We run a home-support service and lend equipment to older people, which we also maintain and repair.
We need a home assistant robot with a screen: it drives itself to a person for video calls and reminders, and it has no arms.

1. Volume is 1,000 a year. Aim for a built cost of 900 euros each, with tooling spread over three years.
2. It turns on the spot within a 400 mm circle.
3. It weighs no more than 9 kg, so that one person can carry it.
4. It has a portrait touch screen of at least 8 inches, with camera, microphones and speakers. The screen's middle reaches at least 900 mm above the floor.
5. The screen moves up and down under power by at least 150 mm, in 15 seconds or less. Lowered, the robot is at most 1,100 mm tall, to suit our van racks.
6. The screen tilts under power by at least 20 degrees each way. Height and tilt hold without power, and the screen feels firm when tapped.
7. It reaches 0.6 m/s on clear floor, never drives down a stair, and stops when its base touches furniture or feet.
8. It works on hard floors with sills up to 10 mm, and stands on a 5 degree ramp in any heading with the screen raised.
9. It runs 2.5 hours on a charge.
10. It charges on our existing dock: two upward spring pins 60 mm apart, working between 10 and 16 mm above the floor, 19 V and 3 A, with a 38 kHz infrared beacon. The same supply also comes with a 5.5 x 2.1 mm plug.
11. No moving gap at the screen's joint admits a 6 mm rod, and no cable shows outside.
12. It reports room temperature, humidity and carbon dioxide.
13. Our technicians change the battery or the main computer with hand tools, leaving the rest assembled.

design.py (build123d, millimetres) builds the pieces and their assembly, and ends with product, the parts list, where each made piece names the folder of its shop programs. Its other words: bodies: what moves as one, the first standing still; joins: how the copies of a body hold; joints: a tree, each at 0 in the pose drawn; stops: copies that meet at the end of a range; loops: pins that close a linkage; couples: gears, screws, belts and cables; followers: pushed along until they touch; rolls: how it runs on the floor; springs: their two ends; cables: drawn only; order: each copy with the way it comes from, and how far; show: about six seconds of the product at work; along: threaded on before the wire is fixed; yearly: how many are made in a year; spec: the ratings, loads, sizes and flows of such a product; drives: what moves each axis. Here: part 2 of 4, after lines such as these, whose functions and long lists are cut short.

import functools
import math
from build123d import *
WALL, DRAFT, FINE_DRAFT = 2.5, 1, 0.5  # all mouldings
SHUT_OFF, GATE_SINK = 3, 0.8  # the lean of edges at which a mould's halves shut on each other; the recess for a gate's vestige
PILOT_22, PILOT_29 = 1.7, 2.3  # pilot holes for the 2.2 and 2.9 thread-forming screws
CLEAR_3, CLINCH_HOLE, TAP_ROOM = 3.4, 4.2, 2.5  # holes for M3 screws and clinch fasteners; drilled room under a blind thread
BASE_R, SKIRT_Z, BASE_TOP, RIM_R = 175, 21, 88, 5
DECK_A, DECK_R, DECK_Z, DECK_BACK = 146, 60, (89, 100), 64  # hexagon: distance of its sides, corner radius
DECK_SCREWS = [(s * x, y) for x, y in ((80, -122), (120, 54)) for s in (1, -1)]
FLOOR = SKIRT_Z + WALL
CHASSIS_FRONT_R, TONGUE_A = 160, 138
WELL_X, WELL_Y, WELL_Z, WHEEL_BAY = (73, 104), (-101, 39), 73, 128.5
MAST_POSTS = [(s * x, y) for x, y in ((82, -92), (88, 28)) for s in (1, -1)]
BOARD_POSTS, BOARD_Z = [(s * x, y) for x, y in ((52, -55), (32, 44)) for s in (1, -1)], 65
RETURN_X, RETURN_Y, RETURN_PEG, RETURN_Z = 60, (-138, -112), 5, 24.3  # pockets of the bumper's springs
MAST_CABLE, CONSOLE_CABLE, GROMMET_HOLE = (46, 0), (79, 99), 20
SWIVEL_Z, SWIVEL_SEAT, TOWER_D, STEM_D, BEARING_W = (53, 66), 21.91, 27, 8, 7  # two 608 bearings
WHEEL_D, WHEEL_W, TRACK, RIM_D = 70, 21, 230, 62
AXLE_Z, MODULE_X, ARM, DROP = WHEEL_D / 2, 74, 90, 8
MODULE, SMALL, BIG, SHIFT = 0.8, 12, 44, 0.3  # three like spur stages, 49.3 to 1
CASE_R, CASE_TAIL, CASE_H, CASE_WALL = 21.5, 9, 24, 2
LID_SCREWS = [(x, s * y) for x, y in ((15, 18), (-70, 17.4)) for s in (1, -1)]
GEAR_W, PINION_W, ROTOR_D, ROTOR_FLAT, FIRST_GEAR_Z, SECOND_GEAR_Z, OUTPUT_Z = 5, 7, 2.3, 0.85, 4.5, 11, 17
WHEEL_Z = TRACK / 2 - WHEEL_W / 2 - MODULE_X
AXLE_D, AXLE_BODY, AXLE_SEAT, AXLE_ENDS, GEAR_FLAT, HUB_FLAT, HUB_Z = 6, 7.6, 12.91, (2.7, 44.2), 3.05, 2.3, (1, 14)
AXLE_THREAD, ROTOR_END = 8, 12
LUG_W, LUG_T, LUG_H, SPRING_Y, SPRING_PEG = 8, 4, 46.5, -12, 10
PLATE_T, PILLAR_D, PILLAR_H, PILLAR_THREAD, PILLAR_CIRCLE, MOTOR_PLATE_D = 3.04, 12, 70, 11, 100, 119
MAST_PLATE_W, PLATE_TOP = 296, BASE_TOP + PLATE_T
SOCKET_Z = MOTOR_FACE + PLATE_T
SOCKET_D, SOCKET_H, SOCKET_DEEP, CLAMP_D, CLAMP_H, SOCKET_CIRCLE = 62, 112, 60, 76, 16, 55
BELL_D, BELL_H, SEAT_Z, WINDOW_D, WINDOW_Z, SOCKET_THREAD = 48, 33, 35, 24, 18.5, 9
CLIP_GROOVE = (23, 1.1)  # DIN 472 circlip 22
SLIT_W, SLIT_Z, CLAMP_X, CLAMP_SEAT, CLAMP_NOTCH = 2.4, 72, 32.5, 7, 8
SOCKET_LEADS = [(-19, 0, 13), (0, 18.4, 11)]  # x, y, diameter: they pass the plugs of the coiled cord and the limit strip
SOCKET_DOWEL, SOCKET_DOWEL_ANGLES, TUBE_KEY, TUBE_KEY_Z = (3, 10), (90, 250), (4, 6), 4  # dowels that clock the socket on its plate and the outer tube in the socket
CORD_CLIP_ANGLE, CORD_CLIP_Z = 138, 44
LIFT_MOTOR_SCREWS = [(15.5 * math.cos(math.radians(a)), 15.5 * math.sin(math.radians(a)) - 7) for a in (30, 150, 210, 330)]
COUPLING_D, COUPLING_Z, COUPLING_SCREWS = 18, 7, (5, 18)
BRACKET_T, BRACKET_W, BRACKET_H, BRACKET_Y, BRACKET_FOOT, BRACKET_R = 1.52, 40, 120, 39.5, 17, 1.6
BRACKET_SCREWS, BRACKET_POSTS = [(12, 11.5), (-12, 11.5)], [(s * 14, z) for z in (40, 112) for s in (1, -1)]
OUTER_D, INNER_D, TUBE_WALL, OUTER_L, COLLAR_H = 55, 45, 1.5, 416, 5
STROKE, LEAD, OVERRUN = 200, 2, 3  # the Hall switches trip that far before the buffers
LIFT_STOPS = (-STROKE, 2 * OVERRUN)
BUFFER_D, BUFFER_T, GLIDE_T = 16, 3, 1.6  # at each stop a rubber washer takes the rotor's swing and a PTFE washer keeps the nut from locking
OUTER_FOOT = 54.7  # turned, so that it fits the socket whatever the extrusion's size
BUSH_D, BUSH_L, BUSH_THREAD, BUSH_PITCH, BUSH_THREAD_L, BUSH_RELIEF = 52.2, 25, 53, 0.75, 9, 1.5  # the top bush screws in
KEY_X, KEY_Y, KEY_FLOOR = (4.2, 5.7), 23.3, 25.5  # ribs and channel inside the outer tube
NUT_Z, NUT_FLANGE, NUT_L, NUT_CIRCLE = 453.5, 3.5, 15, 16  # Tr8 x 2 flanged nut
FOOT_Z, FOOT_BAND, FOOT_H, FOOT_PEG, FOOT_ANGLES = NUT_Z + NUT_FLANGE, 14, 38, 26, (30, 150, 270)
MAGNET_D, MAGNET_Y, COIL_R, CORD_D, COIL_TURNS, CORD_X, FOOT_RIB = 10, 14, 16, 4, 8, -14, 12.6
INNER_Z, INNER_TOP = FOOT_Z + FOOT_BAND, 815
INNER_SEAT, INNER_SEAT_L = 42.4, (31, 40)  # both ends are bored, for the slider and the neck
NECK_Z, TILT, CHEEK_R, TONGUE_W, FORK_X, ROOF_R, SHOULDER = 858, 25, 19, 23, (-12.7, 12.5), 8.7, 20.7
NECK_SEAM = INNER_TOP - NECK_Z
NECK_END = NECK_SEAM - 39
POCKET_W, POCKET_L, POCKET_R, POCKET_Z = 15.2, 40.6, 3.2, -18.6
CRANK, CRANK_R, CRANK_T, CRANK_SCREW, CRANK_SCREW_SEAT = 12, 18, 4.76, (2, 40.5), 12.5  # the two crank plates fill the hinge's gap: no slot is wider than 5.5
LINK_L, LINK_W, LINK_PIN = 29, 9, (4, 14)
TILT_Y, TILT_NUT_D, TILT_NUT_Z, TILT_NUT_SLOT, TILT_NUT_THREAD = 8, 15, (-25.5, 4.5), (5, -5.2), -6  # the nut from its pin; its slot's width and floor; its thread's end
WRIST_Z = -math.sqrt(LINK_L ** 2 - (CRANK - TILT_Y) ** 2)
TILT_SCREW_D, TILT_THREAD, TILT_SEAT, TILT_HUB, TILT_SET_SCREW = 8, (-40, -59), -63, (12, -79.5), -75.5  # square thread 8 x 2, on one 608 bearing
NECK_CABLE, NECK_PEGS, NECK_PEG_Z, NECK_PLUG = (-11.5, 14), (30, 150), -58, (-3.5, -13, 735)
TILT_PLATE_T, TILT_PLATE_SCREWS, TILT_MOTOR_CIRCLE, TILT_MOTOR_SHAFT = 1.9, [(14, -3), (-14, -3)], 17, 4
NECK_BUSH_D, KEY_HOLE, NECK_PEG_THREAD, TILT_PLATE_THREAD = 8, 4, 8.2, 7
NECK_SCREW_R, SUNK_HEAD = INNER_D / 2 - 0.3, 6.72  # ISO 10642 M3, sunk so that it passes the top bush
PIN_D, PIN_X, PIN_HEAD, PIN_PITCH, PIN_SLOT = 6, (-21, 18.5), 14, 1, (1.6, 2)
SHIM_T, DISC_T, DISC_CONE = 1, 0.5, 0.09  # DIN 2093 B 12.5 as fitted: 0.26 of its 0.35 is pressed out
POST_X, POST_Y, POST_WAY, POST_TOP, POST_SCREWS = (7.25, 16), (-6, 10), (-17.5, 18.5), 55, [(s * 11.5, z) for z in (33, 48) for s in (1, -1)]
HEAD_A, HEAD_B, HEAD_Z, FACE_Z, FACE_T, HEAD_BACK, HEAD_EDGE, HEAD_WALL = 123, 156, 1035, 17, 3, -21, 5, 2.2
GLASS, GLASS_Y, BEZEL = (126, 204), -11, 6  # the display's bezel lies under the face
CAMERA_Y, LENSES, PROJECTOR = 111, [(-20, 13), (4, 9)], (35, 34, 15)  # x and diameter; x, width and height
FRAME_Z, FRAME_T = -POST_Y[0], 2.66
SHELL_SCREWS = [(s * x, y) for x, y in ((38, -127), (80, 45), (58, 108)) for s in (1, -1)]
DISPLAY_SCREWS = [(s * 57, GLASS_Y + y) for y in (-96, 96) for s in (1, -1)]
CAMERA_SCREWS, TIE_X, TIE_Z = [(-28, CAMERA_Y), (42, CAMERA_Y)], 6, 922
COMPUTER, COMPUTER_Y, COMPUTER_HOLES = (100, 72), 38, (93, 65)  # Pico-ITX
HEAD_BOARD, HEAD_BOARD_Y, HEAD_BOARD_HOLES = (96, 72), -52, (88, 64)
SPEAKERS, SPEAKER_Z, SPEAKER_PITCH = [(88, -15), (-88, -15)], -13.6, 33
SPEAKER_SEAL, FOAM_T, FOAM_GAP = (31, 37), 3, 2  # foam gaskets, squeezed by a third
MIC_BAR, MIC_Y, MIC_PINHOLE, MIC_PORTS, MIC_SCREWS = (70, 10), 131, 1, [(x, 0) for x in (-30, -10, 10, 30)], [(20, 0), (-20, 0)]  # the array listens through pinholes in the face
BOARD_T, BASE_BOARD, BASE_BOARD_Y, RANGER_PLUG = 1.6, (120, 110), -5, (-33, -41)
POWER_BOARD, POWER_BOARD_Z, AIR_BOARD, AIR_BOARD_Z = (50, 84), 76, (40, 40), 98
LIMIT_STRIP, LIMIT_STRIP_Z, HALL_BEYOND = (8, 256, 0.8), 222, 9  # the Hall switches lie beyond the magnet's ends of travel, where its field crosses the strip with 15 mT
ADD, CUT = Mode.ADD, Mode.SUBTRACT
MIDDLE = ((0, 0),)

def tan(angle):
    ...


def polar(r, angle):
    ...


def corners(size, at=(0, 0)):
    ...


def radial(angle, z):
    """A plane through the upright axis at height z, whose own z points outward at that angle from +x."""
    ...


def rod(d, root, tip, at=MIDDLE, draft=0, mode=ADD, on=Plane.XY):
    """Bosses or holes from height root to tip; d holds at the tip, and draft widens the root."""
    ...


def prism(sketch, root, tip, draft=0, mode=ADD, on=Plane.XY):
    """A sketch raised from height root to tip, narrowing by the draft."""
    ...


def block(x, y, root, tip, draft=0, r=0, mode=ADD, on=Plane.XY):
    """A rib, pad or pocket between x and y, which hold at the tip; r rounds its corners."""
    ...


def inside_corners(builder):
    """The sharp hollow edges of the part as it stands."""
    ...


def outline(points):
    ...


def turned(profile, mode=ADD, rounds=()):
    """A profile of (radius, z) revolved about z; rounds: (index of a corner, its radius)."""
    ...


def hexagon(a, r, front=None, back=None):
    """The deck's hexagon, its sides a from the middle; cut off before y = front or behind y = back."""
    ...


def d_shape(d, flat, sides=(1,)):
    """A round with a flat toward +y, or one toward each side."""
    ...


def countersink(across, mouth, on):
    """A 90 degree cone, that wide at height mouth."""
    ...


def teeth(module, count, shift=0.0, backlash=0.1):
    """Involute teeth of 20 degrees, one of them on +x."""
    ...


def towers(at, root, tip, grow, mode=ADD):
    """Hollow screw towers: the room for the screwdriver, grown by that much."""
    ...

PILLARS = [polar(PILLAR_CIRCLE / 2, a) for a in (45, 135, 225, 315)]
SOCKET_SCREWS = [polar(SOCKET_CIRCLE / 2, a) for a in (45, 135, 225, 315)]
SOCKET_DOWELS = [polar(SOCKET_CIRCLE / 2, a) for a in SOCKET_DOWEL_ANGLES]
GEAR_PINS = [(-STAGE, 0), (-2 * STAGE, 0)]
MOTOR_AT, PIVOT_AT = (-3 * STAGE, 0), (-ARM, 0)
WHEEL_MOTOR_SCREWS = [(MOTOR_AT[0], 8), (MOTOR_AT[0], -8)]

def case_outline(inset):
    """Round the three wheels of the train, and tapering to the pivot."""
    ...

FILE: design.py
@functools.cache
def make_gear_case_left():
    with BuildPart() as case:
        prism(case_outline(0), CASE_H, 0, FINE_DRAFT)
        rod(6.4, CASE_H, CASE_H - 7, LID_SCREWS, DRAFT)
        lug = [(-ARM - CASE_TAIL + 0.4, 0), (-ARM + 17, 12), (-ARM + LUG_W / 2, 24), (-ARM + LUG_W / 2, LUG_H), (-ARM - LUG_W / 2, LUG_H), (-ARM - CASE_TAIL + 1, 17)]
        prism(outline(lug), CASE_H, CASE_H - LUG_T, FINE_DRAFT)
        block((SPRING_Y - 1.2, SPRING_Y + 1.2), (CASE_R - 1, CASE_R + 3), CASE_H, CASE_H - SPRING_PEG, DRAFT)  # stands in the spring
        rod(10, 0, -1.4, [PIVOT_AT], DRAFT)
        prism(case_outline(CASE_WALL), CASE_H, WALL, FINE_DRAFT, CUT)
        rod(17, WALL, WALL + 5, draft=DRAFT)
        rod(9, WALL, CASE_H, [PIVOT_AT], FINE_DRAFT)
        fillet(inside_corners(case).filter_by_position(Axis.Z, WALL - 0.1, WALL + 0.1), CASE_WALL / 2)
        for at, z in zip(GEAR_PINS, (SECOND_GEAR_Z, FIRST_GEAR_Z)):
            rod(6.2, WALL, z - 0.3, [at], DRAFT)
        rod(AXLE_SEAT, WALL + 5, WALL, draft=FINE_DRAFT, mode=CUT)  # 686 bearing
        rod(9.5, 0, WALL, mode=CUT)  # way for the press's anvil to the inner ring and the axle's end; the shielded bearing shuts it
        rod(2.97, 1.2, SECOND_GEAR_Z, GEAR_PINS, mode=CUT)
        rod(5.2, -2, WALL, [PIVOT_AT], mode=CUT)  # the pivot pin bears here and in the lid
        rod(5.5, CASE_H, WALL, [PIVOT_AT], FINE_DRAFT, CUT)
        rod(10.1, 0, WALL, [MOTOR_AT], mode=CUT)  # 385 motor
        rod(2.8, 0, WALL, WHEEL_MOTOR_SCREWS, mode=CUT)
        rod(PILOT_22, CASE_H - 7, CASE_H, LID_SCREWS, FINE_DRAFT, CUT)
    return case.part


def make_gear_case_right():
    with BuildPart() as case:
        add(make_gear_case_left())
        mirror(about=Plane.XZ, mode=Mode.REPLACE)
    return case.part


def make_gear_lid():
    with BuildPart() as lid:
        prism(case_outline(0), 0, WALL)
        rod(6.4, 0, WALL, LID_SCREWS)
        with BuildSketch():  # lip that finds the case
            add(case_outline(CASE_WALL + 0.15))
            add(case_outline(CASE_WALL + 1.45), mode=CUT)
            with Locations(PIVOT_AT):
                Rectangle(24, 40, mode=CUT)
        extrude(amount=-0.8)
        rod(17, WALL, 7, draft=DRAFT)
        rod(10, WALL, WELL_X[1] + 0.4 - MODULE_X - CASE_H, [PIVOT_AT], DRAFT)
        for at, z in zip(GEAR_PINS, (SECOND_GEAR_Z, FIRST_GEAR_Z)):
            rod(6.2, 0, z + GEAR_W + PINION_W + 0.3 - CASE_H, [at], DRAFT)
        rod(3, 0, ROTOR_END + 0.4 - CASE_H, [MOTOR_AT], DRAFT)  # keeps the pinion on its shaft
        rod(AXLE_SEAT, 0, 5, draft=FINE_DRAFT, mode=CUT)  # 686 bearing
        rod(9.5, 5, 5.5, mode=CUT)
        rod(7.4, 5, 7, mode=CUT)  # hair guard
        rod(3.05, -10, 1.4, GEAR_PINS, FINE_DRAFT, CUT)
        rod(5.2, 10, 0, [PIVOT_AT], FINE_DRAFT, CUT)
        rod(2.5, 0, WALL, LID_SCREWS, mode=CUT)
    return lid.part


def gear_hollows(wide, hub, mode=ADD):
    """Rings that thin a moulded wheel to its web."""
    for face, web in ((0, wide / 2 - 1.1), (wide, wide / 2 + 1.1)):
        turned([(hub, face), (14, face), (13.8, web), (hub + 0.2, web)], mode)


def make_cluster_gear():
    with BuildPart() as gear:
        prism(teeth(MODULE, BIG, -SHIFT), 0, GEAR_W)
        prism(teeth(MODULE, SMALL, SHIFT), GEAR_W, GEAR_W + PINION_W)
        gear_hollows(GEAR_W, 6.2, CUT)
        rod(3.2, 0, GEAR_W + PINION_W, mode=CUT)
    return gear.part


def make_output_gear():
    with BuildPart() as gear:
        prism(teeth(MODULE, BIG, -SHIFT), 0, GEAR_W + 0.5)
        gear_hollows(GEAR_W + 0.5, 6.6, CUT)
        rod(12, 0, CASE_H - OUTPUT_Z - 0.3)
        prism(d_shape(AXLE_BODY, GEAR_FLAT, (1, -1)), 0, CASE_H, mode=CUT)
    return gear.part


def make_pinion():
    with BuildPart() as pinion:
        prism(teeth(MODULE, SMALL, SHIFT), 0, PINION_W)
        prism(d_shape(ROTOR_D - 0.05, ROTOR_FLAT - 0.02), 0, PINION_W, mode=CUT)
    return pinion.part


AXLE = [(0, AXLE_ENDS[0]), (AXLE_D / 2 - 0.4, AXLE_ENDS[0]), (AXLE_D / 2, AXLE_ENDS[0] + 0.4), (AXLE_D / 2, WALL + 5), (AXLE_BODY / 2, WALL + 5), (AXLE_BODY / 2, CASE_H - 0.3), (AXLE_BODY / 2 - 0.3, CASE_H),
        (AXLE_D / 2, CASE_H), (AXLE_D / 2, AXLE_ENDS[1] - 0.4), (AXLE_D / 2 - 0.4, AXLE_ENDS[1]), (0, AXLE_ENDS[1])]
AXLE_FLATS = [(GEAR_FLAT, OUTPUT_Z, CASE_H), (HUB_FLAT, WHEEL_Z + HUB_Z[0], AXLE_ENDS[1])]


def tapped(d, mouth, deep, at=MIDDLE, on=Plane.XY):
    """Blind tapped holes from height mouth; deep is the thread, negative downward, and the drill goes further."""
    rod(d, mouth, mouth + deep, at, mode=CUT, on=on)
    rod({3: 2.5, 4: 3.3, 5: 4.2}[d], mouth, mouth + deep + math.copysign(TAP_ROOM, deep), at, mode=CUT, on=on)


def make_axle():
    with BuildPart() as axle:
        turned(AXLE)
        for flat, z0, z1 in AXLE_FLATS:
            for s in (1, -1):
                block((-5, 5), (s * flat, s * 6), z0, z1, mode=CUT)
        tapped(3, AXLE_ENDS[1], -AXLE_THREAD)
    return axle.part


HUB_WEB = HUB_Z[1] - WALL


def make_wheel_hub():
    r = RIM_D / 2
    with BuildPart() as hub:
        turned([(0, HUB_Z[0]), (5.3, HUB_Z[0]), (5.5, HUB_WEB), (r - 2.5, HUB_WEB), (r - 2.3, 0), (r + 1.5, 0), (r + 1.5, 1.5), (r + 0.1, 1.5), (r - 0.1, WHEEL_W), (r - 2.4, WHEEL_W), (r - 2.6, HUB_Z[1]), (0, HUB_Z[1])])
        for a in range(30, 390, 60):  # spokes
            block((5, r - 2), (-0.7, 0.7), HUB_WEB, 3, DRAFT, on=Plane.XY.rotated((0, 0, a)))
        prism(d_shape(AXLE_D + 0.04, HUB_FLAT + 0.02, (1, -1)), 0, WHEEL_W, mode=CUT)
    return hub.part


def make_tyre():
    r, middle = WHEEL_D / 2, WHEEL_W / 2
    with BuildPart() as tyre:
        turned([(RIM_D / 2 + 1.5, 0), (r - 1, 0), (r, 1), (r, WHEEL_W - 1), (r - 1, WHEEL_W), (RIM_D / 2 - 0.1, WHEEL_W), (RIM_D / 2 + 0.1, 1.5), (RIM_D / 2 + 1.5, 1.5)])
        for z, turn, way in ((middle - 1.5, 0, -1), (middle + 1.5, 10, 1)):  # staggered tread
            with BuildSketch(Plane.XY.offset(z)):
                with PolarLocations(r, 18, turn + 5):
                    Rectangle(2.4, 3)
            extrude(amount=way * middle, mode=CUT)
    return tyre.part


def coil(d, wire, long):
    """A coil spring, as a tube of its fitted length."""
    with BuildPart() as spring:
        rod(d, 0, long)
        rod(d - 2 * wire, 0, long, mode=CUT)
    return spring.part


WHEEL_SPRING = (14, 1.2, WELL_Z - AXLE_Z - CASE_R)  # presses with 19 N, 16 at the tyre
CASTER_SPRING = (11, 1.3, SWIVEL_Z[0] - FLOOR)
BUMPER_SPRING = (6, 0.5, RETURN_Y[1] - RETURN_Y[0] - RETURN_PEG)


def make_wheel_spring():
    return coil(*WHEEL_SPRING)


def make_caster_spring():
    return coil(*CASTER_SPRING)


def make_bumper_spring():
    return coil(*BUMPER_SPRING)


# ---------------------------------------------------------------- Lift

def make_mast_plate():
    with BuildPart() as plate:
        prism(hexagon(TONGUE_A, DECK_R - DECK_A + TONGUE_A, back=DECK_BACK - 3.5), 0, PLATE_T)
        fillet(plate.edges().filter_by(Axis.Z).group_by(Axis.Y)[-1], 3)
        block((-MAST_PLATE_W / 2, MAST_PLATE_W / 2), (-BASE_R, BASE_R), 0, PLATE_T, mode=Mode.INTERSECT)
        block((-58, 58), (-118, -62), 0, PLATE_T, r=12, mode=CUT)
        for s in (1, -1):
            block((s * 84, s * 128), (-44, -8), 0, PLATE_T, r=12, mode=CUT)
        rod(4.5, 0, PLATE_T, MAST_POSTS, mode=CUT)
        rod(5.5, 0, PLATE_T, PILLARS, mode=CUT)
        rod(GROMMET_HOLE, 0, PLATE_T, [MAST_CABLE], mode=CUT)
        rod(3, 0, PLATE_T, DECK_SCREWS, mode=CUT)
    return plate.part


PILLAR = [(0, 0), (PILLAR_D / 2 - 0.4, 0), (PILLAR_D / 2, 0.4), (PILLAR_D / 2, PILLAR_H - 0.4), (PILLAR_D / 2 - 0.4, PILLAR_H), (0, PILLAR_H)]


def make_pillar():
    with BuildPart() as pillar:
        turned(PILLAR)
        tapped(5, 0, PILLAR_THREAD)
        tapped(5, PILLAR_H, -PILLAR_THREAD)
    return pillar.part


MOTOR_PLATE_CABLES = [MAST_CABLE, (-MAST_CABLE[0], 0)]
BRACKET_TAPS = [(x, s * (BRACKET_Y + y)) for s in (1, -1) for x, y in BRACKET_SCREWS]
MOTOR_PILOT, SLIP, PRESS = 12.1, 0.03, -0.03  # the boss of the 37 mm gear motor; reamed holes over and under their pins
DOWEL_SLOT, DOWEL_SLOT_ANGLE = 1, sum(SOCKET_DOWEL_ANGLES) / 2 - 90


def make_motor_plate():
    with BuildPart() as plate:
        rod(MOTOR_PLATE_D, 0, PLATE_T)
        rod(MOTOR_PILOT, 0, PLATE_T, mode=CUT)
        rod(SOCKET_DOWEL[0] + SLIP, 0, PLATE_T, SOCKET_DOWELS[:1], mode=CUT)
        with BuildSketch():  # the second dowel only clocks the socket: its slot points at the first
            with Locations(SOCKET_DOWELS[1]):
                SlotCenterToCenter(DOWEL_SLOT, SOCKET_DOWEL[0] + SLIP, rotation=DOWEL_SLOT_ANGLE)
        extrude(amount=PLATE_T, mode=CUT)
        rod(3.4, 0, PLATE_T, LIFT_MOTOR_SCREWS, mode=CUT)
        rod(4.5, 0, PLATE_T, SOCKET_SCREWS, mode=CUT)
        rod(5.5, 0, PLATE_T, PILLARS, mode=CUT)
        rod(GROMMET_HOLE, 0, PLATE_T, MOTOR_PLATE_CABLES, mode=CUT)
        rod(3, 0, PLATE_T, BRACKET_TAPS, mode=CUT)
    return plate.part


SOCKET_FLOOR, CLIP_Z, CLAMP_Z = SOCKET_H - SOCKET_DEEP, SEAT_Z + 14, SOCKET_H - CLAMP_H / 2
SOCKET_OUTSIDE = [(SOCKET_D / 2 - 0.5, 0), (SOCKET_D / 2, 0.5), (SOCKET_D / 2, SOCKET_H - CLAMP_H), (CLAMP_D / 2 - 0.5, SOCKET_H - CLAMP_H), (CLAMP_D / 2, SOCKET_H - CLAMP_H + 0.5), (CLAMP_D / 2, SOCKET_H - 0.5), (CLAMP_D / 2 - 0.5, SOCKET_H)]
SOCKET_BORE = [(OUTER_FOOT / 2 + 1, SOCKET_H), (OUTER_FOOT / 2 + 0.02, SOCKET_H - 1), (OUTER_FOOT / 2 + 0.02, SOCKET_FLOOR), (11.4, SOCKET_FLOOR), (11, SOCKET_FLOOR - 0.4), (11, SEAT_Z), (9, SEAT_Z), (9, BELL_H)]  # two 608 bearings
SOCKET_BELL = [(BELL_D / 2, BELL_H), (BELL_D / 2, 0.4), (BELL_D / 2 + 0.4, 0)]


def make_socket():
    with BuildPart() as socket:
        turned(SOCKET_OUTSIDE + SOCKET_BORE + SOCKET_BELL)
        rod(CLIP_GROOVE[0], CLIP_Z, CLIP_Z + CLIP_GROOVE[1], mode=CUT)
        rod(WINDOW_D, -SOCKET_D, SOCKET_D, [(0, WINDOW_Z)], mode=CUT, on=Plane.YZ)
        block((-SLIT_W / 2, SLIT_W / 2), (SLIT_Z, SOCKET_H + 5), OUTER_D / 2 - 2, CLAMP_D, r=SLIT_W / 2 - 0.01, mode=CUT, on=Plane.YZ)
        block((CLAMP_X - CLAMP_NOTCH / 2, CLAMP_D), (CLAMP_Z - CLAMP_NOTCH / 2, CLAMP_Z + CLAMP_NOTCH / 2), CLAMP_SEAT, CLAMP_D, r=CLAMP_NOTCH / 2 - 0.01, mode=CUT, on=Plane.XZ)
        for d, y0, y1 in ((4.5, 0, CLAMP_SEAT), (4, -CLAMP_D, 0)):  # the clamp's M4 screw
            rod(d, y0, y1, [(CLAMP_X, CLAMP_Z)], mode=CUT, on=Plane.XZ)
        for x, y, d in SOCKET_LEADS:
            rod(d, WINDOW_Z, SOCKET_FLOOR, [(x, y)], mode=CUT)
        tapped(4, 0, SOCKET_THREAD, SOCKET_SCREWS)
        tapped(4, SOCKET_D / 2, -SOCKET_THREAD, on=radial(CORD_CLIP_ANGLE, CORD_CLIP_Z))
        rod(SOCKET_DOWEL[0] + PRESS, 0, SOCKET_DOWEL[1] - 2, SOCKET_DOWELS, mode=CUT)
        rod(TUBE_KEY[0] + PRESS, OUTER_FOOT / 2 - 1, SOCKET_D, mode=CUT, on=radial(-90, SOCKET_FLOOR + TUBE_KEY_Z))
    return socket.part


def coupling(d, long, nose, bores, step, screws):
    """A rigid coupling whose nose bears on a bearing's inner ring; an M3 set screw for each shaft, at +x."""
    with BuildPart() as part:
        turned([(bores[0] / 2, 0), (d / 2 - 0.4, 0), (d / 2, 0.4), (d / 2, long - nose[1]), (nose[0] / 2, long - nose[1]), (nose[0] / 2, long), (bores[1] / 2, long), (bores[1] / 2, step), (bores[0] / 2, step)])
        rod(3, 0, d, [(0, z) for z in screws], mode=CUT, on=Plane.YZ)
    return part.part


LIFT_COUPLING = (COUPLING_D, SEAT_Z - COUPLING_Z, (12, 4), (6, 8), 11.5, COUPLING_SCREWS)


def make_lift_coupling():
    return coupling(*LIFT_COUPLING)


STOP_L, STOP_SCREW_Z = NUT_Z + LIFT_STOPS[0] - GLIDE_T - BUFFER_T - SOCKET_Z - CLIP_Z, 12
STOP_SLEEVE = [(4, 0), (6, 0), (6, 4), (8, 6), (8, STOP_L - 0.5), (7.5, STOP_L), (4, STOP_L)]


def make_stop_sleeve():
    """Carries the screw on the upper bearing, keeps the cord off it, and carries the lower buffer."""
    with BuildPart() as sleeve:
        turned(STOP_SLEEVE)
        rod(4, 0, 10, [(0, STOP_SCREW_Z)], mode=CUT, on=Plane.YZ)
    return sleeve.part


def outer_section():
    """An extruded tube; two ribs at the back key the slider and house the limit strip."""
    with BuildSketch(mode=Mode.PRIVATE) as section:
        Circle(OUTER_D / 2)
        Circle(OUTER_D / 2 - TUBE_WALL, mode=CUT)
        with Locations((0, KEY_Y)):
            Rectangle(2 * KEY_X[1], OUTER_D / 2 - 1 - KEY_Y, align=(Align.CENTER, Align.MIN))
            Rectangle(2 * KEY_X[0], KEY_FLOOR - KEY_Y, align=(Align.CENTER, Align.MIN), mode=CUT)
    return section.sketch


OUTER_FOOT_TURN = [(OUTER_FOOT / 2 - 0.4, 0), (OUTER_FOOT / 2, 0.4), (OUTER_FOOT / 2, SOCKET_DEEP + 1), (OUTER_D / 2 + 0.4, SOCKET_DEEP + 2)]


NOTCH_R = TUBE_KEY[0] / 2 + 0.03
NOTCH_FLANK = [(NOTCH_R + 1.8, -1), (NOTCH_R, 0.8), (NOTCH_R, TUBE_KEY_Z + 0.5)]  # the notch for the socket's dowel, with its lead-in


def make_outer_tube():
    with BuildPart() as tube:
        prism(outer_section(), 0, OUTER_L)
        rod(BUSH_D, OUTER_L - BUSH_L - 1, OUTER_L, mode=CUT)
        rod(BUSH_THREAD, OUTER_L - BUSH_THREAD_L - 2, OUTER_L, mode=CUT)
        turned(OUTER_FOOT_TURN + [(OUTER_D / 2 + 0.4, 0)], CUT)
        prism(outline(NOTCH_FLANK + [(-x, z) for x, z in NOTCH_FLANK[::-1]]), KEY_Y, OUTER_D, mode=CUT, on=Plane.XZ)
        rod(2 * NOTCH_R, KEY_Y, OUTER_D, [(0, NOTCH_FLANK[-1][1])], mode=CUT, on=Plane.XZ)
    return tube.part


BUSH_OUTSIDE = [(BUSH_D / 2 - 0.6, -BUSH_L), (BUSH_D / 2 - 0.05, -BUSH_L + 1), (BUSH_D / 2 - 0.05, -BUSH_THREAD_L - 0.45), (BUSH_THREAD / 2, -BUSH_THREAD_L), (BUSH_THREAD / 2, 0),
                (OUTER_D / 2 - 0.4, 0), (OUTER_D / 2, 0.4), (OUTER_D / 2, COLLAR_H - 0.8), (OUTER_D / 2 - 0.8, COLLAR_H)]
BUSH_BORE = [(INNER_D / 2 + 0.7, COLLAR_H), (INNER_D / 2 + 0.2, COLLAR_H - 0.5), (INNER_D / 2 + 0.2, -BUSH_L + 1), (INNER_D / 2 + 0.8, -BUSH_L)]


BUSH_RELIEF_R = BUSH_THREAD / 2 - 0.6


def make_top_bush():
    with BuildPart() as bush:
        turned(BUSH_OUTSIDE + BUSH_BORE)
        turned([(BUSH_RELIEF_R, 0), (OUTER_D, 0), (OUTER_D, -BUSH_RELIEF), (BUSH_RELIEF_R, -BUSH_RELIEF)], CUT)  # the thread's relief
    return bush.part


NUT_SCREWS = [polar(NUT_CIRCLE / 2, a) for a in (45, 135, 225, 315)]
SLIDER_R, SLIDER_BORE = OUTER_D / 2 - TUBE_WALL - 0.2, INNER_D / 2 - TUBE_WALL - 3.3


def slider_ring(mode=ADD):
    """The ring that is cored out of the slider from below; its core shuts off in the slots for key and cord."""
    inner, outer, deep = 20.2, 23.6, FOOT_BAND - 2.5
    turned([(inner, 0), (outer, 0), (outer - deep * tan(SHUT_OFF), deep), (inner + deep * tan(SHUT_OFF), deep)], mode)


def make_slider(drilled=True):
    """The inner tube's foot: it carries the nut and a magnet, and slides in the outer tube."""
    r, seat = SLIDER_R, INNER_SEAT / 2 - 0.18
    with BuildPart() as slider:
        turned([(5.25, 0), (r, 0), (r - 0.15, FOOT_BAND), (seat, FOOT_BAND), (seat - 0.25, FOOT_H - 1), (seat - 0.8, FOOT_H), (SLIDER_BORE + 0.35, FOOT_H), (SLIDER_BORE, 3), (5.25, 3)])
        slider_ring(CUT)
        block((-KEY_X[1] - 0.2, KEY_X[1] + 0.2), (KEY_Y - 1.8, OUTER_D), FOOT_BAND, 0, FINE_DRAFT, mode=CUT)
        for a in FOOT_ANGLES:  # pairs of ribs, between which the screws' threads go on beyond the wall
            for s in (1, -1):
                block((FOOT_RIB, SLIDER_BORE + 0.6), (s * 1.05, s * 2.7), 3, FOOT_PEG + 3.5, FINE_DRAFT, on=Plane.XY.rotated((0, 0, a)))
        rod(MAGNET_D + 2.4, 3, 4.5, [(0, MAGNET_Y)], DRAFT)
        rod(MAGNET_D - 0.08, 0, 3, [(0, MAGNET_Y)], mode=CUT)  # the nut's flange shuts the magnet in
        rod(3.4, 0, 3, NUT_SCREWS, mode=CUT)
        block((-OUTER_D, CORD_X + CORD_D / 2 + 0.2), (-CORD_D / 2 - 0.2, CORD_D / 2 + 0.2), FOOT_H, 0, FINE_DRAFT, CORD_D / 2, CUT)  # the cord is laid in from the side
        if drilled:
            for a in FOOT_ANGLES:
                rod(PILOT_29, FOOT_RIB - 1, INNER_D, mode=CUT, on=radial(a, FOOT_PEG))
    return slider.part


INNER_L = INNER_TOP - INNER_Z
INNER_SINK = SUNK_HEAD + INNER_D - 2 * NECK_SCREW_R
INNER_HOLES = [(3.1, a, FOOT_Z + FOOT_PEG - INNER_Z, 0) for a in FOOT_ANGLES] + [(CLEAR_3, a, NECK_Z + NECK_PEG_Z - INNER_Z, INNER_SINK) for a in NECK_PEGS]


def make_inner_tube():
    with BuildPart() as tube:
        rod(INNER_D, 0, INNER_L)
        rod(INNER_D - 2 * TUBE_WALL, 0, INNER_L, mode=CUT)
        rod(INNER_SEAT, 0, INNER_SEAT_L[0], mode=CUT)
        rod(INNER_SEAT, INNER_L - INNER_SEAT_L[1], INNER_L, mode=CUT)
        for d, a, z, sink in INNER_HOLES:
            rod(d, 15, INNER_D, mode=CUT, on=radial(a, z))
            if sink:
                countersink(sink, INNER_D / 2, radial(a, z))
    return tube.part


def make_board_bracket():
    t, r = BRACKET_T, BRACKET_R
    with BuildPart() as bracket:
        with BuildSketch(Plane.YZ) as section:
            Polygon((0, 0), (BRACKET_FOOT, 0), (BRACKET_FOOT, t), (t, t), (t, BRACKET_H), (0, BRACKET_H), align=None)
            fillet(section.vertices().sort_by_distance((0, 0, 0))[0], r + t)
            fillet(section.vertices().sort_by_distance((t, t, 0))[0], r)
        extrude(amount=BRACKET_W / 2, both=True)
        rod(CLEAR_3, 0, t, BRACKET_SCREWS, mode=CUT)
        rod(CLINCH_HOLE, -t, 0, BRACKET_POSTS, mode=CUT, on=Plane.XZ)  # M3 clinch standoffs
    return bracket.part


# ---------------------------------------------------------------- Neck

SPIGOT_R = INNER_SEAT / 2 - 0.04
NECK_BLANK = [(0, NECK_END), (SPIGOT_R - 1, NECK_END), (SPIGOT_R, NECK_END + 1), (SPIGOT_R, NECK_SEAM), (INNER_D / 2 - 0.4, NECK_SEAM), (INNER_D / 2, NECK_SEAM + 0.4), (INNER_D / 2, ROOF_R), (0, ROOF_R)]
SEAT_R, SEAT_TOP = CHEEK_R + 0.6, -7
SPIGOT_SINK = SUNK_HEAD + 2 * (SPIGOT_R - NECK_SCREW_R) + 0.5  # clear of the screws' heads, which bear on the tube
FORK_BLANK = [(0, -CHEEK_R), (INNER_D / 2, -CHEEK_R), (INNER_D / 2, SHOULDER - 0.5), (INNER_D / 2 - 0.5, SHOULDER), (19.5, SHOULDER), (19.5, POST_TOP), (0, POST_TOP)]


TILT_AT = [(0, TILT_Y)]
TILT_BORES = [(TILT_NUT_D + 0.1, POCKET_Z), (18, TILT_SEAT + 2.5), (22, TILT_SEAT)]  # from below: the nut's guide, room for the screw's clip, the seat of the 608 bearing
TILT_CLIP_Z = TILT_SEAT - BEARING_W - CLIP_GROOVE[1]


def tongue_roof(y):
    return (ROOF_R - abs(y) * math.sin(math.radians(TILT))) / math.cos(math.radians(TILT))


def make_neck_base():
    """The hinge's tongue; its two slopes are the hard stops."""
    with BuildPart() as neck:
        turned(NECK_BLANK)
        with BuildSketch(Plane.YZ) as roof:
            Polygon((-30, tongue_roof(30)), (0, tongue_roof(0)), (30, tongue_roof(30)), (30, 20), (-30, 20), align=None)
            fillet(roof.vertices().sort_by_distance((0, tongue_roof(0), 0))[0], ROOF_R)
        extrude(amount=INNER_D, both=True, mode=CUT)
        for s in (1, -1):  # seats for the fork's cheeks
            rod(2 * SEAT_R, s * TONGUE_W / 2, s * INNER_D, mode=CUT, on=Plane.YZ)
            block((-30, 30), (SEAT_TOP, 20), s * TONGUE_W / 2, s * INNER_D, mode=CUT, on=Plane.YZ)
        block((-POCKET_W / 2, POCKET_W / 2), (-POCKET_L / 2, POCKET_L / 2), POCKET_Z, 20, r=POCKET_R, mode=CUT)
        rod(NECK_BUSH_D, -INNER_D, INNER_D, mode=CUT, on=Plane.YZ)  # flanged bushes 6 x 8
        for d, z in TILT_BORES:
            rod(d, NECK_END, z, TILT_AT, mode=CUT)
        rod(CLIP_GROOVE[0], TILT_CLIP_Z, TILT_SEAT - BEARING_W, TILT_AT, mode=CUT)
        rod(NECK_CABLE[1], NECK_END, POCKET_Z, [(0, NECK_CABLE[0])], mode=CUT)  # passes the neck lead's plug
        rod(KEY_HOLE, -INNER_D, -TILT_Y, [(0, TILT_SET_SCREW)], mode=CUT, on=Plane.XZ)  # for the key
        tapped(3, NECK_END, TILT_PLATE_THREAD, TILT_PLATE_SCREWS)
        for a in NECK_PEGS:
            tapped(3, SPIGOT_R, -NECK_PEG_THREAD, on=radial(a, NECK_PEG_Z))
            countersink(SPIGOT_SINK, SPIGOT_R, radial(a, NECK_PEG_Z))
    return neck.part


def make_neck_fork():
    with BuildPart() as fork:
        turned(FORK_BLANK)
        with BuildSketch(Plane.YZ):  # round cheeks
            Rectangle(2 * INNER_D, INNER_D, align=(Align.CENTER, Align.MAX))
            Circle(CHEEK_R, mode=CUT)
        extrude(amount=INNER_D, both=True, mode=CUT)
        block(FORK_X, (-30, 30), -30, ROOF_R, mode=CUT)
        with BuildSketch(Plane.XY.offset(SHOULDER)):  # two posts for the head's frame
            Circle(INNER_D)
            with Locations((0, sum(POST_Y) / 2)):
                Rectangle(2 * POST_X[1], POST_Y[1] - POST_Y[0], mode=CUT)
        extrude(amount=POST_TOP, mode=CUT)
        block((-POST_X[0], POST_X[0]), POST_WAY, ROOF_R, POST_TOP, r=POST_X[0] - 0.01, mode=CUT)  # crank plates and cables
        rod(PIN_D + SLIP, 0, PIN_X[1] + 1, mode=CUT, on=Plane.YZ)
        rod(PIN_HEAD, -INNER_D, 0, mode=CUT, on=Plane.YZ)  # tapped for the pin's head
        for s in (1, -1):  # the crank plates' screws
            rod(CLEAR_3, 0, s * INNER_D, [CRANK_SCREW], mode=CUT, on=Plane.YZ)
            rod(6, s * CRANK_SCREW_SEAT, s * INNER_D, [CRANK_SCREW], mode=CUT, on=Plane.YZ)
        rod(4, -POST_Y[1], -POST_Y[0], POST_SCREWS, mode=CUT, on=Plane.XZ)
    return fork.part


SHIM_X = -TONGUE_W / 2 - 1 - SHIM_T
PIN_SHOULDER = SHIM_X - 2 * (DISC_T + DISC_CONE)
PIN = [(0, PIN_X[0]), (PIN_HEAD / 2 - 0.6, PIN_X[0]), (PIN_HEAD / 2, PIN_X[0] + 0.6), (PIN_HEAD / 2, PIN_SHOULDER - 0.6), (PIN_HEAD / 2 - 0.6, PIN_SHOULDER), (PIN_D / 2, PIN_SHOULDER),
       (PIN_D / 2, PIN_X[1] - 0.8), (PIN_D / 2 - 0.5, PIN_X[1]), (0, PIN_X[1])]


def make_neck_pin():
    """Its head screws into the right cheek and presses two disc springs on the bushes' flanges with 290 N.
    The hinge then holds 0.3 N m by friction, so a tap on the screen doesn't find the drive's play."""
    with BuildPart() as pin:
        turned(PIN)
        block((-PIN_HEAD, PIN_HEAD), (-PIN_SLOT[0] / 2, PIN_SLOT[0] / 2), PIN_X[0], PIN_X[0] + PIN_SLOT[1], mode=CUT)
    return pin.part


CRANK_HOLES = [((0, 0), PIN_D + SLIP), ((CRANK, 0), LINK_PIN[0] + PRESS), (CRANK_SCREW, 3)]
LINK_HOLES = [(0, 0), (0, LINK_L)]


def make_crank_plate():
    with BuildPart() as crank:
        with BuildSketch() as plan:
            Circle(CRANK_R)
            with Locations((0, ROOF_R - 0.3)):
                Rectangle(2 * CRANK_R, CRANK_R, align=(Align.CENTER, Align.MIN), mode=CUT)
            with Locations((sum(POST_Y) / 2, 0)):
                Rectangle(POST_Y[1] - POST_Y[0], CRANK_SCREW[1] + 6, align=(Align.CENTER, Align.MIN))
            fillet(plan.vertices().filter_by(lambda v: v.Y > 5), 1.5)
        extrude(amount=CRANK_T)
        for at, d in CRANK_HOLES:
            rod(d, 0, CRANK_T, [at], mode=CUT)
    return crank.part


def make_tilt_link():
    with BuildPart() as link:
        with BuildSketch():
            with Locations((0, LINK_L / 2)):
                SlotCenterToCenter(LINK_L, LINK_W, rotation=90)
        extrude(amount=CRANK_T)
        rod(LINK_PIN[0] + SLIP, 0, CRANK_T, LINK_HOLES, mode=CUT)
    return link.part


TILT_NUT = [(TILT_NUT_D / 2 - 0.5, TILT_NUT_Z[0]), (TILT_NUT_D / 2, TILT_NUT_Z[0] + 0.5), (TILT_NUT_D / 2, TILT_NUT_Z[1] - 0.5), (TILT_NUT_D / 2 - 0.5, TILT_NUT_Z[1])]
TILT_CORE, WRIST_HOLE, RUN_OUT = TILT_SCREW_D - LEAD, LINK_PIN[0] - 0.1, 2.5
SCREW_ROOT, NUT_ROOT, SCREW_GAP, NUT_GAP = TILT_CORE / 2 - 0.1, TILT_SCREW_D / 2 + 0.1, 1.1, 0.98  # the grooves' floors and widths: 0.08 of play along the axis
SCREW_START = TILT_THREAD[0] + 2 * LEAD
NUT_START = SCREW_START - WRIST_Z - 10.5 * LEAD
NUT_MOUTH = NUT_ROOT + 0.1
NUT_CHAMFER = NUT_MOUTH - TILT_CORE / 2  # at both ends of the thread, down to its root, so that no feather of it stands
TILT_NUT_BORE = [(TILT_CORE / 2, TILT_NUT_Z[1]), (TILT_CORE / 2, TILT_NUT_THREAD + RUN_OUT), (NUT_MOUTH, TILT_NUT_THREAD + RUN_OUT), (NUT_MOUTH, TILT_NUT_THREAD),
                 (TILT_CORE / 2, TILT_NUT_THREAD - NUT_CHAMFER), (TILT_CORE / 2, TILT_NUT_Z[0] + NUT_CHAMFER), (NUT_MOUTH, TILT_NUT_Z[0])]


def square_thread(radii, wide, start, turns):
    """A right-hand groove that rises from height start, on +x."""
    with BuildPart(mode=Mode.PRIVATE) as groove:
        with BuildSketch(Plane.XZ):
            with Locations((sum(radii) / 2, 0)):
                Rectangle(radii[1] - radii[0], wide)
        with BuildLine():
            Helix(LEAD, LEAD, sum(radii) / 2)
        sweep(is_frenet=True)
    for k in turns:
        add(groove.part.moved(Pos(0, 0, start + k * LEAD)), mode=CUT)


def make_tilt_nut():
    """It slides in the neck's bore and pushes the link: 110 N with the head at its stop, 1.2 MPa on the thread. Thread, bore and pins are greased."""
    with BuildPart() as nut:
        turned(TILT_NUT + TILT_NUT_BORE)
        square_thread((TILT_CORE / 2 - 0.2, NUT_ROOT), NUT_GAP, NUT_START, range(0, 12))
        block((-TILT_NUT_SLOT[0] / 2, TILT_NUT_SLOT[0] / 2), (-TILT_NUT_D, TILT_NUT_D), TILT_NUT_SLOT[1], TILT_NUT_Z[1], mode=CUT)
        rod(WRIST_HOLE, -TILT_NUT_D, TILT_NUT_D, mode=CUT, on=Plane.YZ)
    return nut.part


TILT_SCREW = [(TILT_SCREW_D / 2 - 0.5, TILT_THREAD[0]), (TILT_SCREW_D / 2, TILT_THREAD[0] - 0.5), (TILT_SCREW_D / 2, TILT_SEAT - BEARING_W), (TILT_HUB[0] / 2, TILT_SEAT - BEARING_W),
              (TILT_HUB[0] / 2, TILT_HUB[1] + 0.4), (TILT_HUB[0] / 2 - 0.4, TILT_HUB[1])]

TILT_GROOVES = [(SCREW_ROOT - 0.1, (TILT_THREAD[1] - RUN_OUT, TILT_THREAD[1])), (3.8, (TILT_SEAT, TILT_SEAT + 0.9))]  # the thread's run-out; DIN 471 circlip 8
TILT_SOCKET = TILT_SEAT - BEARING_W - 1  # the floor of the bore for the motor's shaft


def make_tilt_screw():
    with BuildPart() as part:
        turned([(0, TILT_THREAD[0]), *TILT_SCREW, (0, TILT_HUB[1])])
        for floor, ends in TILT_GROOVES:
            turned([(floor, z) for z in ends] + [(TILT_SCREW_D, z) for z in ends[::-1]], CUT)
        square_thread((SCREW_ROOT, TILT_SCREW_D / 2 + 0.2), SCREW_GAP, SCREW_START, range(-12, -1))
        rod(TILT_MOTOR_SHAFT, TILT_HUB[1], TILT_SOCKET, mode=CUT)
        rod(3, 0, TILT_HUB[0], mode=CUT, on=radial(90, TILT_SET_SCREW))
    return part.part


TILT_MOTOR_SCREWS = [polar(TILT_MOTOR_CIRCLE / 2, a) for a in (45, 135, 225, 315)]


def make_tilt_plate():
    with BuildPart() as plate:
        with BuildSketch() as plan:
            Circle(SPIGOT_R - 0.5)
            with Locations((0, -7.5)):
                Rectangle(INNER_D, INNER_D, align=(Align.CENTER, Align.MAX), mode=CUT)
            with Locations((0, NECK_CABLE[0])):
                Circle(NECK_CABLE[1] / 2 + 1.5, mode=CUT)
            fillet(plan.vertices().filter_by(lambda v: v.Y < -7), 1)
        extrude(amount=TILT_PLATE_T)
        rod(12.1, 0, TILT_PLATE_T, TILT_AT, mode=CUT)  # boss of the 22 mm gear motor
        rod(2.7, 0, TILT_PLATE_T, [(x, y + TILT_Y) for x, y in TILT_MOTOR_SCREWS], mode=CUT)
        rod(3.4, 0, TILT_PLATE_T, TILT_PLATE_SCREWS, mode=CUT)
    return plate.part


# ---------------------------------------------------------------- Head

NECK_IN_HEAD = NECK_Z - HEAD_Z
FRAME_SCREWS = [(x, NECK_IN_HEAD + z) for x, z in POST_SCREWS]
COMPUTER_POSTS = corners(COMPUTER_HOLES, (0, COMPUTER_Y))
HEAD_BOARD_POSTS = corners(HEAD_BOARD_HOLES, (0, HEAD_BOARD_Y))
SPEAKER_SCREWS = [p for at in SPEAKERS for p in corners((SPEAKER_PITCH, SPEAKER_PITCH), at)]
SPEAKER_SEAT = SPEAKER_Z - 1.2 - FOAM_GAP
MIC_TAPS, MIC_PINHOLES = ([(x, MIC_Y + y) for x, y in points] for points in (MIC_SCREWS, MIC_PORTS))


def head_form(inset, mode=ADD):
    with BuildPart(mode=Mode.PRIVATE) as form:
        for z in (FACE_Z, HEAD_BACK + inset):
            less = inset + (FACE_Z - z) * tan(DRAFT)
            with BuildSketch(Plane.XY.offset(z)):
                Ellipse(HEAD_A - less, HEAD_B - less)
        loft(ruled=True)
        fillet(form.faces().sort_by(Axis.Z)[0].edges(), HEAD_EDGE - inset)
    add(form.part, mode=mode)


NOTCH_FLOOR = -POST_Y[1] - 0.3


def neck_notch(mode=ADD):
    """Where the neck's posts enter the head, hidden by its shoulder."""
    block((-POST_X[1] - 0.3, POST_X[1] + 0.3), (-HEAD_B - 30, -HEAD_B + 10), FACE_Z, NOTCH_FLOOR, SHUT_OFF, mode=mode)


def make_head_shell():
    back = HEAD_BACK + HEAD_WALL
    with BuildPart() as shell:
        head_form(0)
        head_form(HEAD_WALL, CUT)
        towers(SHELL_SCREWS, HEAD_BACK, FRAME_Z, 2)
        rod(4.4, back, SPEAKER_Z, SPEAKER_SCREWS, DRAFT)
        rod(SPEAKER_SEAL[1] - 1, back, SPEAKER_SEAT, SPEAKERS, DRAFT)  # baffle rings
        rod(SPEAKER_SEAL[0] + 1, SPEAKER_SEAT, back, SPEAKERS, DRAFT, CUT)
        for y, reach in ((-95, 70), (0, 60), (88, 70)):
            block((-reach, reach), (y - 0.6, y + 0.6), back, back + 3, DRAFT)
        towers(SHELL_SCREWS, HEAD_BACK, FRAME_Z, 0, CUT)
        rod(3.4, FRAME_Z - 3, FRAME_Z, SHELL_SCREWS, mode=CUT)
        rod(PILOT_22, HEAD_BACK + 1.1, SPEAKER_Z, SPEAKER_SCREWS, mode=CUT)
        with BuildSketch(Plane.XY.offset(HEAD_BACK)):
            for x, y in SPEAKERS:  # grilles
                for k, long in enumerate((9, 24, 29, 30, 29, 24, 9)):
                    with Locations((x, y + 4.6 * (k - 3))):
                        SlotOverall(long, 2.4)
            with Locations((0, 70), (0, -112)):  # air for the computer, in below and out above
                with GridLocations(6, 1, 9, 1):
                    SlotOverall(22, 2.4, rotation=90)
        extrude(amount=HEAD_WALL, mode=CUT)
        neck_notch(CUT)
    return shell.part


def make_face_plate():
    with BuildPart() as face:
        with BuildSketch(Plane.XY.offset(FACE_Z)):
            Ellipse(HEAD_A, HEAD_B)
            with Locations((0, GLASS_Y)):
                RectangleRounded(GLASS[0] + 2.2, GLASS[1] + 2.2, 5.1, mode=CUT)
            with Locations((PROJECTOR[0], CAMERA_Y)):
                RectangleRounded(PROJECTOR[1] + 0.5, PROJECTOR[2] + 0.5, 4.25, mode=CUT)
            for x, d in LENSES:
                with Locations((x, CAMERA_Y)):
                    Circle(d / 2 + 0.25, mode=CUT)
            with Locations(*MIC_PINHOLES):
                Circle(MIC_PINHOLE / 2, mode=CUT)
        extrude(amount=FACE_T)
    return face.part


def make_head_frame():
    side = [(20, NECK_IN_HEAD + 26.5), (46, -134), (66, -110), (66, 28), (87, 38), (87, 52), (66, 62), (66, 116), (34, MIC_Y + 6)]
    with BuildPart() as frame:
        with BuildSketch() as plan:
            Polygon(*side, *[(-x, y) for x, y in side[::-1]], align=None)
            fillet(plan.vertices(), 5)
            for y, size in ((COMPUTER_Y + 7, (76, 94)), (HEAD_BOARD_Y, (76, 72))):
                with Locations((0, y)):
                    RectangleRounded(*size, 10, mode=CUT)
        extrude(amount=FRAME_T)
        rod(4.5, 0, FRAME_T, FRAME_SCREWS, mode=CUT)
        rod(CLEAR_3, 0, FRAME_T, DISPLAY_SCREWS + CAMERA_SCREWS + MIC_TAPS, mode=CUT)
        rod(CLINCH_HOLE, 0, FRAME_T, SHELL_SCREWS + COMPUTER_POSTS + HEAD_BOARD_POSTS, mode=CUT)  # M3 clinch nuts and standoffs
        rod(12, 0, FRAME_T, [(0, CAMERA_Y)], mode=CUT)
        rod(4, 0, FRAME_T, [(s * TIE_X, TIE_Z - HEAD_Z) for s in (1, -1)], mode=CUT)  # cable tie
    return frame.part


def make_speaker_gasket():
    with BuildPart() as gasket:
        rod(SPEAKER_SEAL[1], 0, FOAM_T)
        rod(SPEAKER_SEAL[0], 0, FOAM_T, mode=CUT)
    return gasket.part


MIC_GASKET_R, MIC_GASKET_HOLE = 2, 3


def make_microphone_gasket():
    with BuildPart() as gasket:
        block((-MIC_BAR[0] / 2, MIC_BAR[0] / 2), (-MIC_BAR[1] / 2, MIC_BAR[1] / 2), 0, FOAM_T, r=MIC_GASKET_R)
        rod(MIC_GASKET_HOLE, 0, FOAM_T, MIC_PORTS, mode=CUT)
    return gasket.part


# ---------------------------------------------------------------- Boards

BASE_BOARD_HOLES = [(x, y - BASE_BOARD_Y) for x, y in BOARD_POSTS]
POWER_BOARD_HOLES = [(x, z - POWER_BOARD_Z) for x, z in BRACKET_POSTS]
AIR_BOARD_HOLES = [(x, z - AIR_BOARD_Z) for x, z in BRACKET_POSTS[2:]]
PEG_D, PEG_INSET, MAST_PLUG_Y, CORD_PLUG_Y, NECK_PLUG_X = 3, 5.15, -20.5, -8, 12  # the Micro-Fit sockets snap in by a peg


def board(size, holes, thick=BOARD_T, pegs=()):
    with BuildPart() as bare:
        block((-size[0] / 2, size[0] / 2), (-size[1] / 2, size[1] / 2), 0, thick, r=2)
        for d, points in ((3.2, holes), (PEG_D, pegs)):
            if points:
                rod(d, 0, thick, points, mode=CUT)
    return bare.part


def make_base_board():
    return board(BASE_BOARD, BASE_BOARD_HOLES)


def make_power_board():
    return board(POWER_BOARD, POWER_BOARD_HOLES, pegs=[(s * (POWER_BOARD[0] / 2 - PEG_INSET), y) for s, y in ((-1, MAST_PLUG_Y), (1, CORD_PLUG_Y))])


def make_air_board():
    return board(AIR_BOARD, AIR_BOARD_HOLES)


def make_head_board():
    return board(HEAD_BOARD, corners(HEAD_BOARD_HOLES), pegs=[(NECK_PLUG_X, PEG_INSET - HEAD_BOARD[1] / 2)])


def make_limit_strip():
    return board(LIMIT_STRIP, [], LIMIT_STRIP[2])


# ---------------------------------------------------------------- Bought parts, modelled simply

HEADS = {"ISO4762": {3: (5.5, 3, 2.5), 4: (7, 4, 3), 5: (8.5, 5, 4)}, "ISO7380": {2.5: (4.7, 1.4, 1.5), 3: (5.7, 1.65, 2), 4: (7.6, 2.2, 2.5)},
         "TAPPING": {2.2: (4.2, 1.83, 2.2), 2.9: (5.5, 2.41, 3)}}  # across, high, drive


def hex_socket(af, top, deep):
    with BuildSketch(mode=Mode.PRIVATE) as plan:
        RegularPolygon(af / 2, 6, major_radius=False)
    prism(plan.sketch, top - deep, top, mode=CUT)


@functools.cache
def screw(kind, d, long):
    across, high, drive = HEADS[kind][d]
    point = (0.1 * d, 0.8 * d) if kind == "TAPPING" else (0.38 * d, 0.12 * d)
    crown = {"ISO4762": (0.9, 0.9), "ISO7380": (0.2, 0.45), "TAPPING": (0.55, 0.66)}[kind]
    with BuildPart() as part:
        turned([(0, -long), (point[0], -long), (d / 2, point[1] - long), (d / 2, 0), (across / 2, 0), (across / 2, crown[0] * high), (crown[1] * across / 2, high), (0, high)])
        if kind == "TAPPING":
            for turn in (0, 90):
                block((-drive / 2, drive / 2), (-0.12 * d, 0.12 * d), 0.4 * high, high, mode=CUT, on=Plane.XY.rotated((0, 0, turn)))
        else:
            hex_socket(drive, high, 0.55 * high)
    return part.part


def make_sunk_screw():
    with BuildPart() as part:
        turned([(0, -8), (1.2, -8), (1.5, -7.7), (1.5, 1.5 - SUNK_HEAD / 2), (SUNK_HEAD / 2, 0), (0, 0)])
        hex_socket(2, 0, 1.1)
    return part.part


@functools.cache
def set_screw(d, long):
    with BuildPart() as part:
        turned([(0, -long), (0.38 * d, -long), (d / 2, 0.12 * d - long), (d / 2, 0), (0, 0)])
        hex_socket(d / 2, 0, 0.39 * long)
    return part.part


@functools.cache
def ring(bore, d, z0, z1):
    """A washer, insert, standoff, magnet or bearing ring."""
    with BuildPart() as part:
        rod(d, z0, z1)
        if bore:
            rod(bore, z0, z1, mode=CUT)
    return part.part


@functools.cache
def dowel(d, long):
    with BuildPart() as part:
        rod(d, 0, long)
        chamfer(part.edges().filter_by(GeomType.CIRCLE), 0.1 * d)
    return part.part


def hex_nut(d, flats, thick):
    with BuildPart() as nut:
        with BuildSketch():
            RegularPolygon(flats / 2, 6, major_radius=False)
            Circle(d / 2, mode=CUT)
        extrude(amount=thick)
    return nut.part


def make_disc_spring():
    with BuildPart() as disc:
        turned([(6.25, 0), (6.25, DISC_T), (3.1, DISC_T + DISC_CONE), (3.1, DISC_CONE)])
    return disc.part


def make_shaft_clip():
    r = TILT_GROOVES[1][0]
    with BuildPart() as clip:
        with BuildSketch():
            with Locations((0, 0.3)):
                Circle(r + 1.2)
            Rectangle(6.6, r + 2.6, align=(Align.CENTER, Align.MAX))
            Circle(r + 3.2, mode=Mode.INTERSECT)
            Circle(r, mode=CUT)
            Rectangle(1.8, 2 * r, align=(Align.CENTER, Align.MAX), mode=CUT)
            with Locations((2.1, -5.1), (-2.1, -5.1)):
                Circle(0.6, mode=CUT)
        extrude(amount=0.8)
    return clip.part


P_CLIP_NYLON_D, P_CLIP_NYLON_W, P_CLIP_NYLON_T, P_CLIP_NYLON_BEND, P_CLIP_NYLON_HOLE, P_CLIP_NYLON_HX, P_CLIP_NYLON_END = CORD_D, 10, 1.2, 1, 4.4, 10, 15
P_CLIP_LEGS = 2 * P_CLIP_NYLON_T + 0.2


def make_p_clip_nylon_band():
    r, b = P_CLIP_NYLON_D / 2 + P_CLIP_NYLON_T / 2, P_CLIP_NYLON_BEND + P_CLIP_NYLON_T / 2  # to the middle of the band: the loop, the upper leg's bend
    zl, zu = r + P_CLIP_NYLON_T / 2, 1.5 * P_CLIP_NYLON_T + 0.2
    fall = math.asin((zl - zu - b) / (r + b))
    xb = (r + b) * math.cos(fall)
    deg = math.degrees(fall)
    with BuildPart() as band:
        with BuildLine(Plane.XZ) as path:
            Line((P_CLIP_NYLON_END, P_CLIP_NYLON_T / 2), (0, P_CLIP_NYLON_T / 2))
            CenterArc((0, zl), r, -90, -270 - deg)
            CenterArc((xb, zu + b), b, 180 - deg, 90 + deg)
            Line((xb, zu), (P_CLIP_NYLON_END, zu))
        with BuildSketch(Plane(origin=(P_CLIP_NYLON_END, 0, P_CLIP_NYLON_T / 2), x_dir=(0, 1, 0), z_dir=(-1, 0, 0))):
            Rectangle(P_CLIP_NYLON_W, P_CLIP_NYLON_T)
        sweep(path=path.line)
        with Locations((P_CLIP_NYLON_HX, 0)):
            Cylinder(P_CLIP_NYLON_HOLE / 2, 10, mode=Mode.SUBTRACT)
        fillet(band.edges().filter_by(Axis.Z).group_by(Axis.X)[-1], 0.4 * P_CLIP_NYLON_W)  # the legs' rounded ends
    return band.part


NECK_PLUG_L = 25


def make_neck_plug():
    with BuildPart() as plug:
        block((-3.4, 3.4), (-4.15, 4.15), 0, NECK_PLUG_L, r=0.5)
        block((-1.7, 1.7), (-6.6, -4.15), 3, 15)  # latch
    return plug.part


def make_cord_tie():
    r = CORD_D / 2
    with BuildPart() as tie:
        block((0, 5), (0, 4.7), r, r + 3.6, r=1, on=Plane.XZ)  # head, with the tail cut flush in its slot
        block((1.5, 3.5), (0.8, 3.9), r, r + 3.6, mode=CUT, on=Plane.XZ)
        block((2, 3), (1.1, 3.6), r, r + 3.6, on=Plane.XZ)
        with BuildSketch(Plane.XY.offset(1.1)):
            Circle(r + 1)
            Rectangle(r + 1, r + 1, align=(Align.MIN, Align.MAX))
            Circle(r, mode=CUT)
            Rectangle(r, r, align=(Align.MIN, Align.MAX), mode=CUT)
        extrude(amount=2.5)
    return tie.part


def make_neck_tie():
    x, front, back = TIE_X - 1.5, -FRAME_Z - FRAME_T, CORD_D + 0.2 - FRAME_Z
    with BuildPart() as tie:
        block((-x - 1, x + 1), (front - 1, back + 1), -1.25, 1.25, r=1)
        block((-x, x), (front, back), -1.25, 1.25, mode=CUT)
        block((-2.5, 2.5), (back, back + 3.6), -2.35, 2.35, r=1)
    return tie.part


def make_clinch_nut():
    with BuildPart() as nut:
        turned([(1.5, -0.9), (2.1, -0.9), (2.1, 0), (3.15, 0), (3.15, 1.5), (1.5, 1.5)])
    return nut.part


def e_clip(groove, d, thick, mouth):
    with BuildPart() as clip:
        add(ring(groove, d, 0, thick))
        block((0, d), (-mouth / 2, mouth / 2), 0, thick, mode=CUT)
    return clip.part


def make_circlip():
    with BuildPart() as clip:
        with BuildSketch():
            Circle(11.5)
            with Locations((0, -0.5)):
                Circle(9.5, mode=CUT)
            with Locations((4.5, -9), (-4.5, -9)):
                Circle(2)
            Circle(11.5, mode=Mode.INTERSECT)
            with Locations((4.5, -8.6), (-4.5, -8.6)):
                Circle(0.9, mode=CUT)
            Rectangle(5.1, 12, align=(Align.CENTER, Align.MAX), mode=CUT)
        extrude(amount=1)
    return clip.part


def make_grommet():
    r = GROMMET_HOLE / 2
    with BuildPart() as grommet:
        turned([(r - 1.2, -5), (r - 0.5, -5), (r + 0.5, -0.8), (r + 0.5, 0), (r - 0.05, 0), (r - 0.05, PLATE_T), (r + 1.5, PLATE_T), (r + 1.5, PLATE_T + 1.6), (r - 1.2, PLATE_T + 1.6)], rounds=[(7, 0.6), (8, 1)])
        for a in range(0, 180, 45):  # slits that leave eight barbed fingers
            block((-r - 1, r + 1), (-0.6, 0.6), -5, PLATE_T - 0.5, mode=CUT, on=Plane.XY.rotated((0, 0, a)))
    return grommet.part


def make_neck_bush():
    with BuildPart() as bush:
        turned([(3, -3), (3.7, -3), (4, -2.5), (4, 0), (6, 0), (6, 1), (3, 1)])
    return bush.part


def make_wheel_motor():
    with BuildPart() as motor:
        rod(27.7, -32.3, 0)
        fillet(motor.edges().sort_by(Axis.Z)[-1], 0.9)
        rod(26.7, -37.8, -32.3)  # end cap
        rod(10, -42.8, 2)
        rod(26, -44.4, -42.8)  # Hall encoder's board, magnet and plug
        rod(14, -49, -44.4)
        block((-12.5, -7.5), (-6, 6), -50, -44.4)
        rod(2.34, -3, 3, mode=CUT)
        rod(2.5, -3, 0, [(0, 8), (0, -8)], mode=CUT)
    return motor.part


def motor_shaft(d, z0, z1, flat=None):
    """flat: (height over the axis, where it starts)."""
    with BuildPart() as shaft:
        rod(d, z0, z1)
        chamfer(shaft.edges().sort_by(Axis.Z)[-1], 0.08 * d)
        if flat:
            block((flat[0], d), (-d, d), flat[1], z1, mode=CUT)
    return shaft.part


def make_lift_motor():
    with BuildPart() as motor:
        for d, z0, z1 in ((37, -19, 0), (34.5, -49.8, -19), (10, -52.3, -49.8), (32.5, -53.9, -52.3), (14, -62.8, -53.9)):  # gearbox, can, bearing, encoder
            rod(d, z0, z1, [(0, -7)])
        block((-7.5, 7.5), (-21, -15), -59.3, -52.3)  # plug
        rod(12, 0, 6)
        rod(6.06, -6, 6, mode=CUT)
        rod(3, -4, 0, LIFT_MOTOR_SCREWS, mode=CUT)
    return motor.part
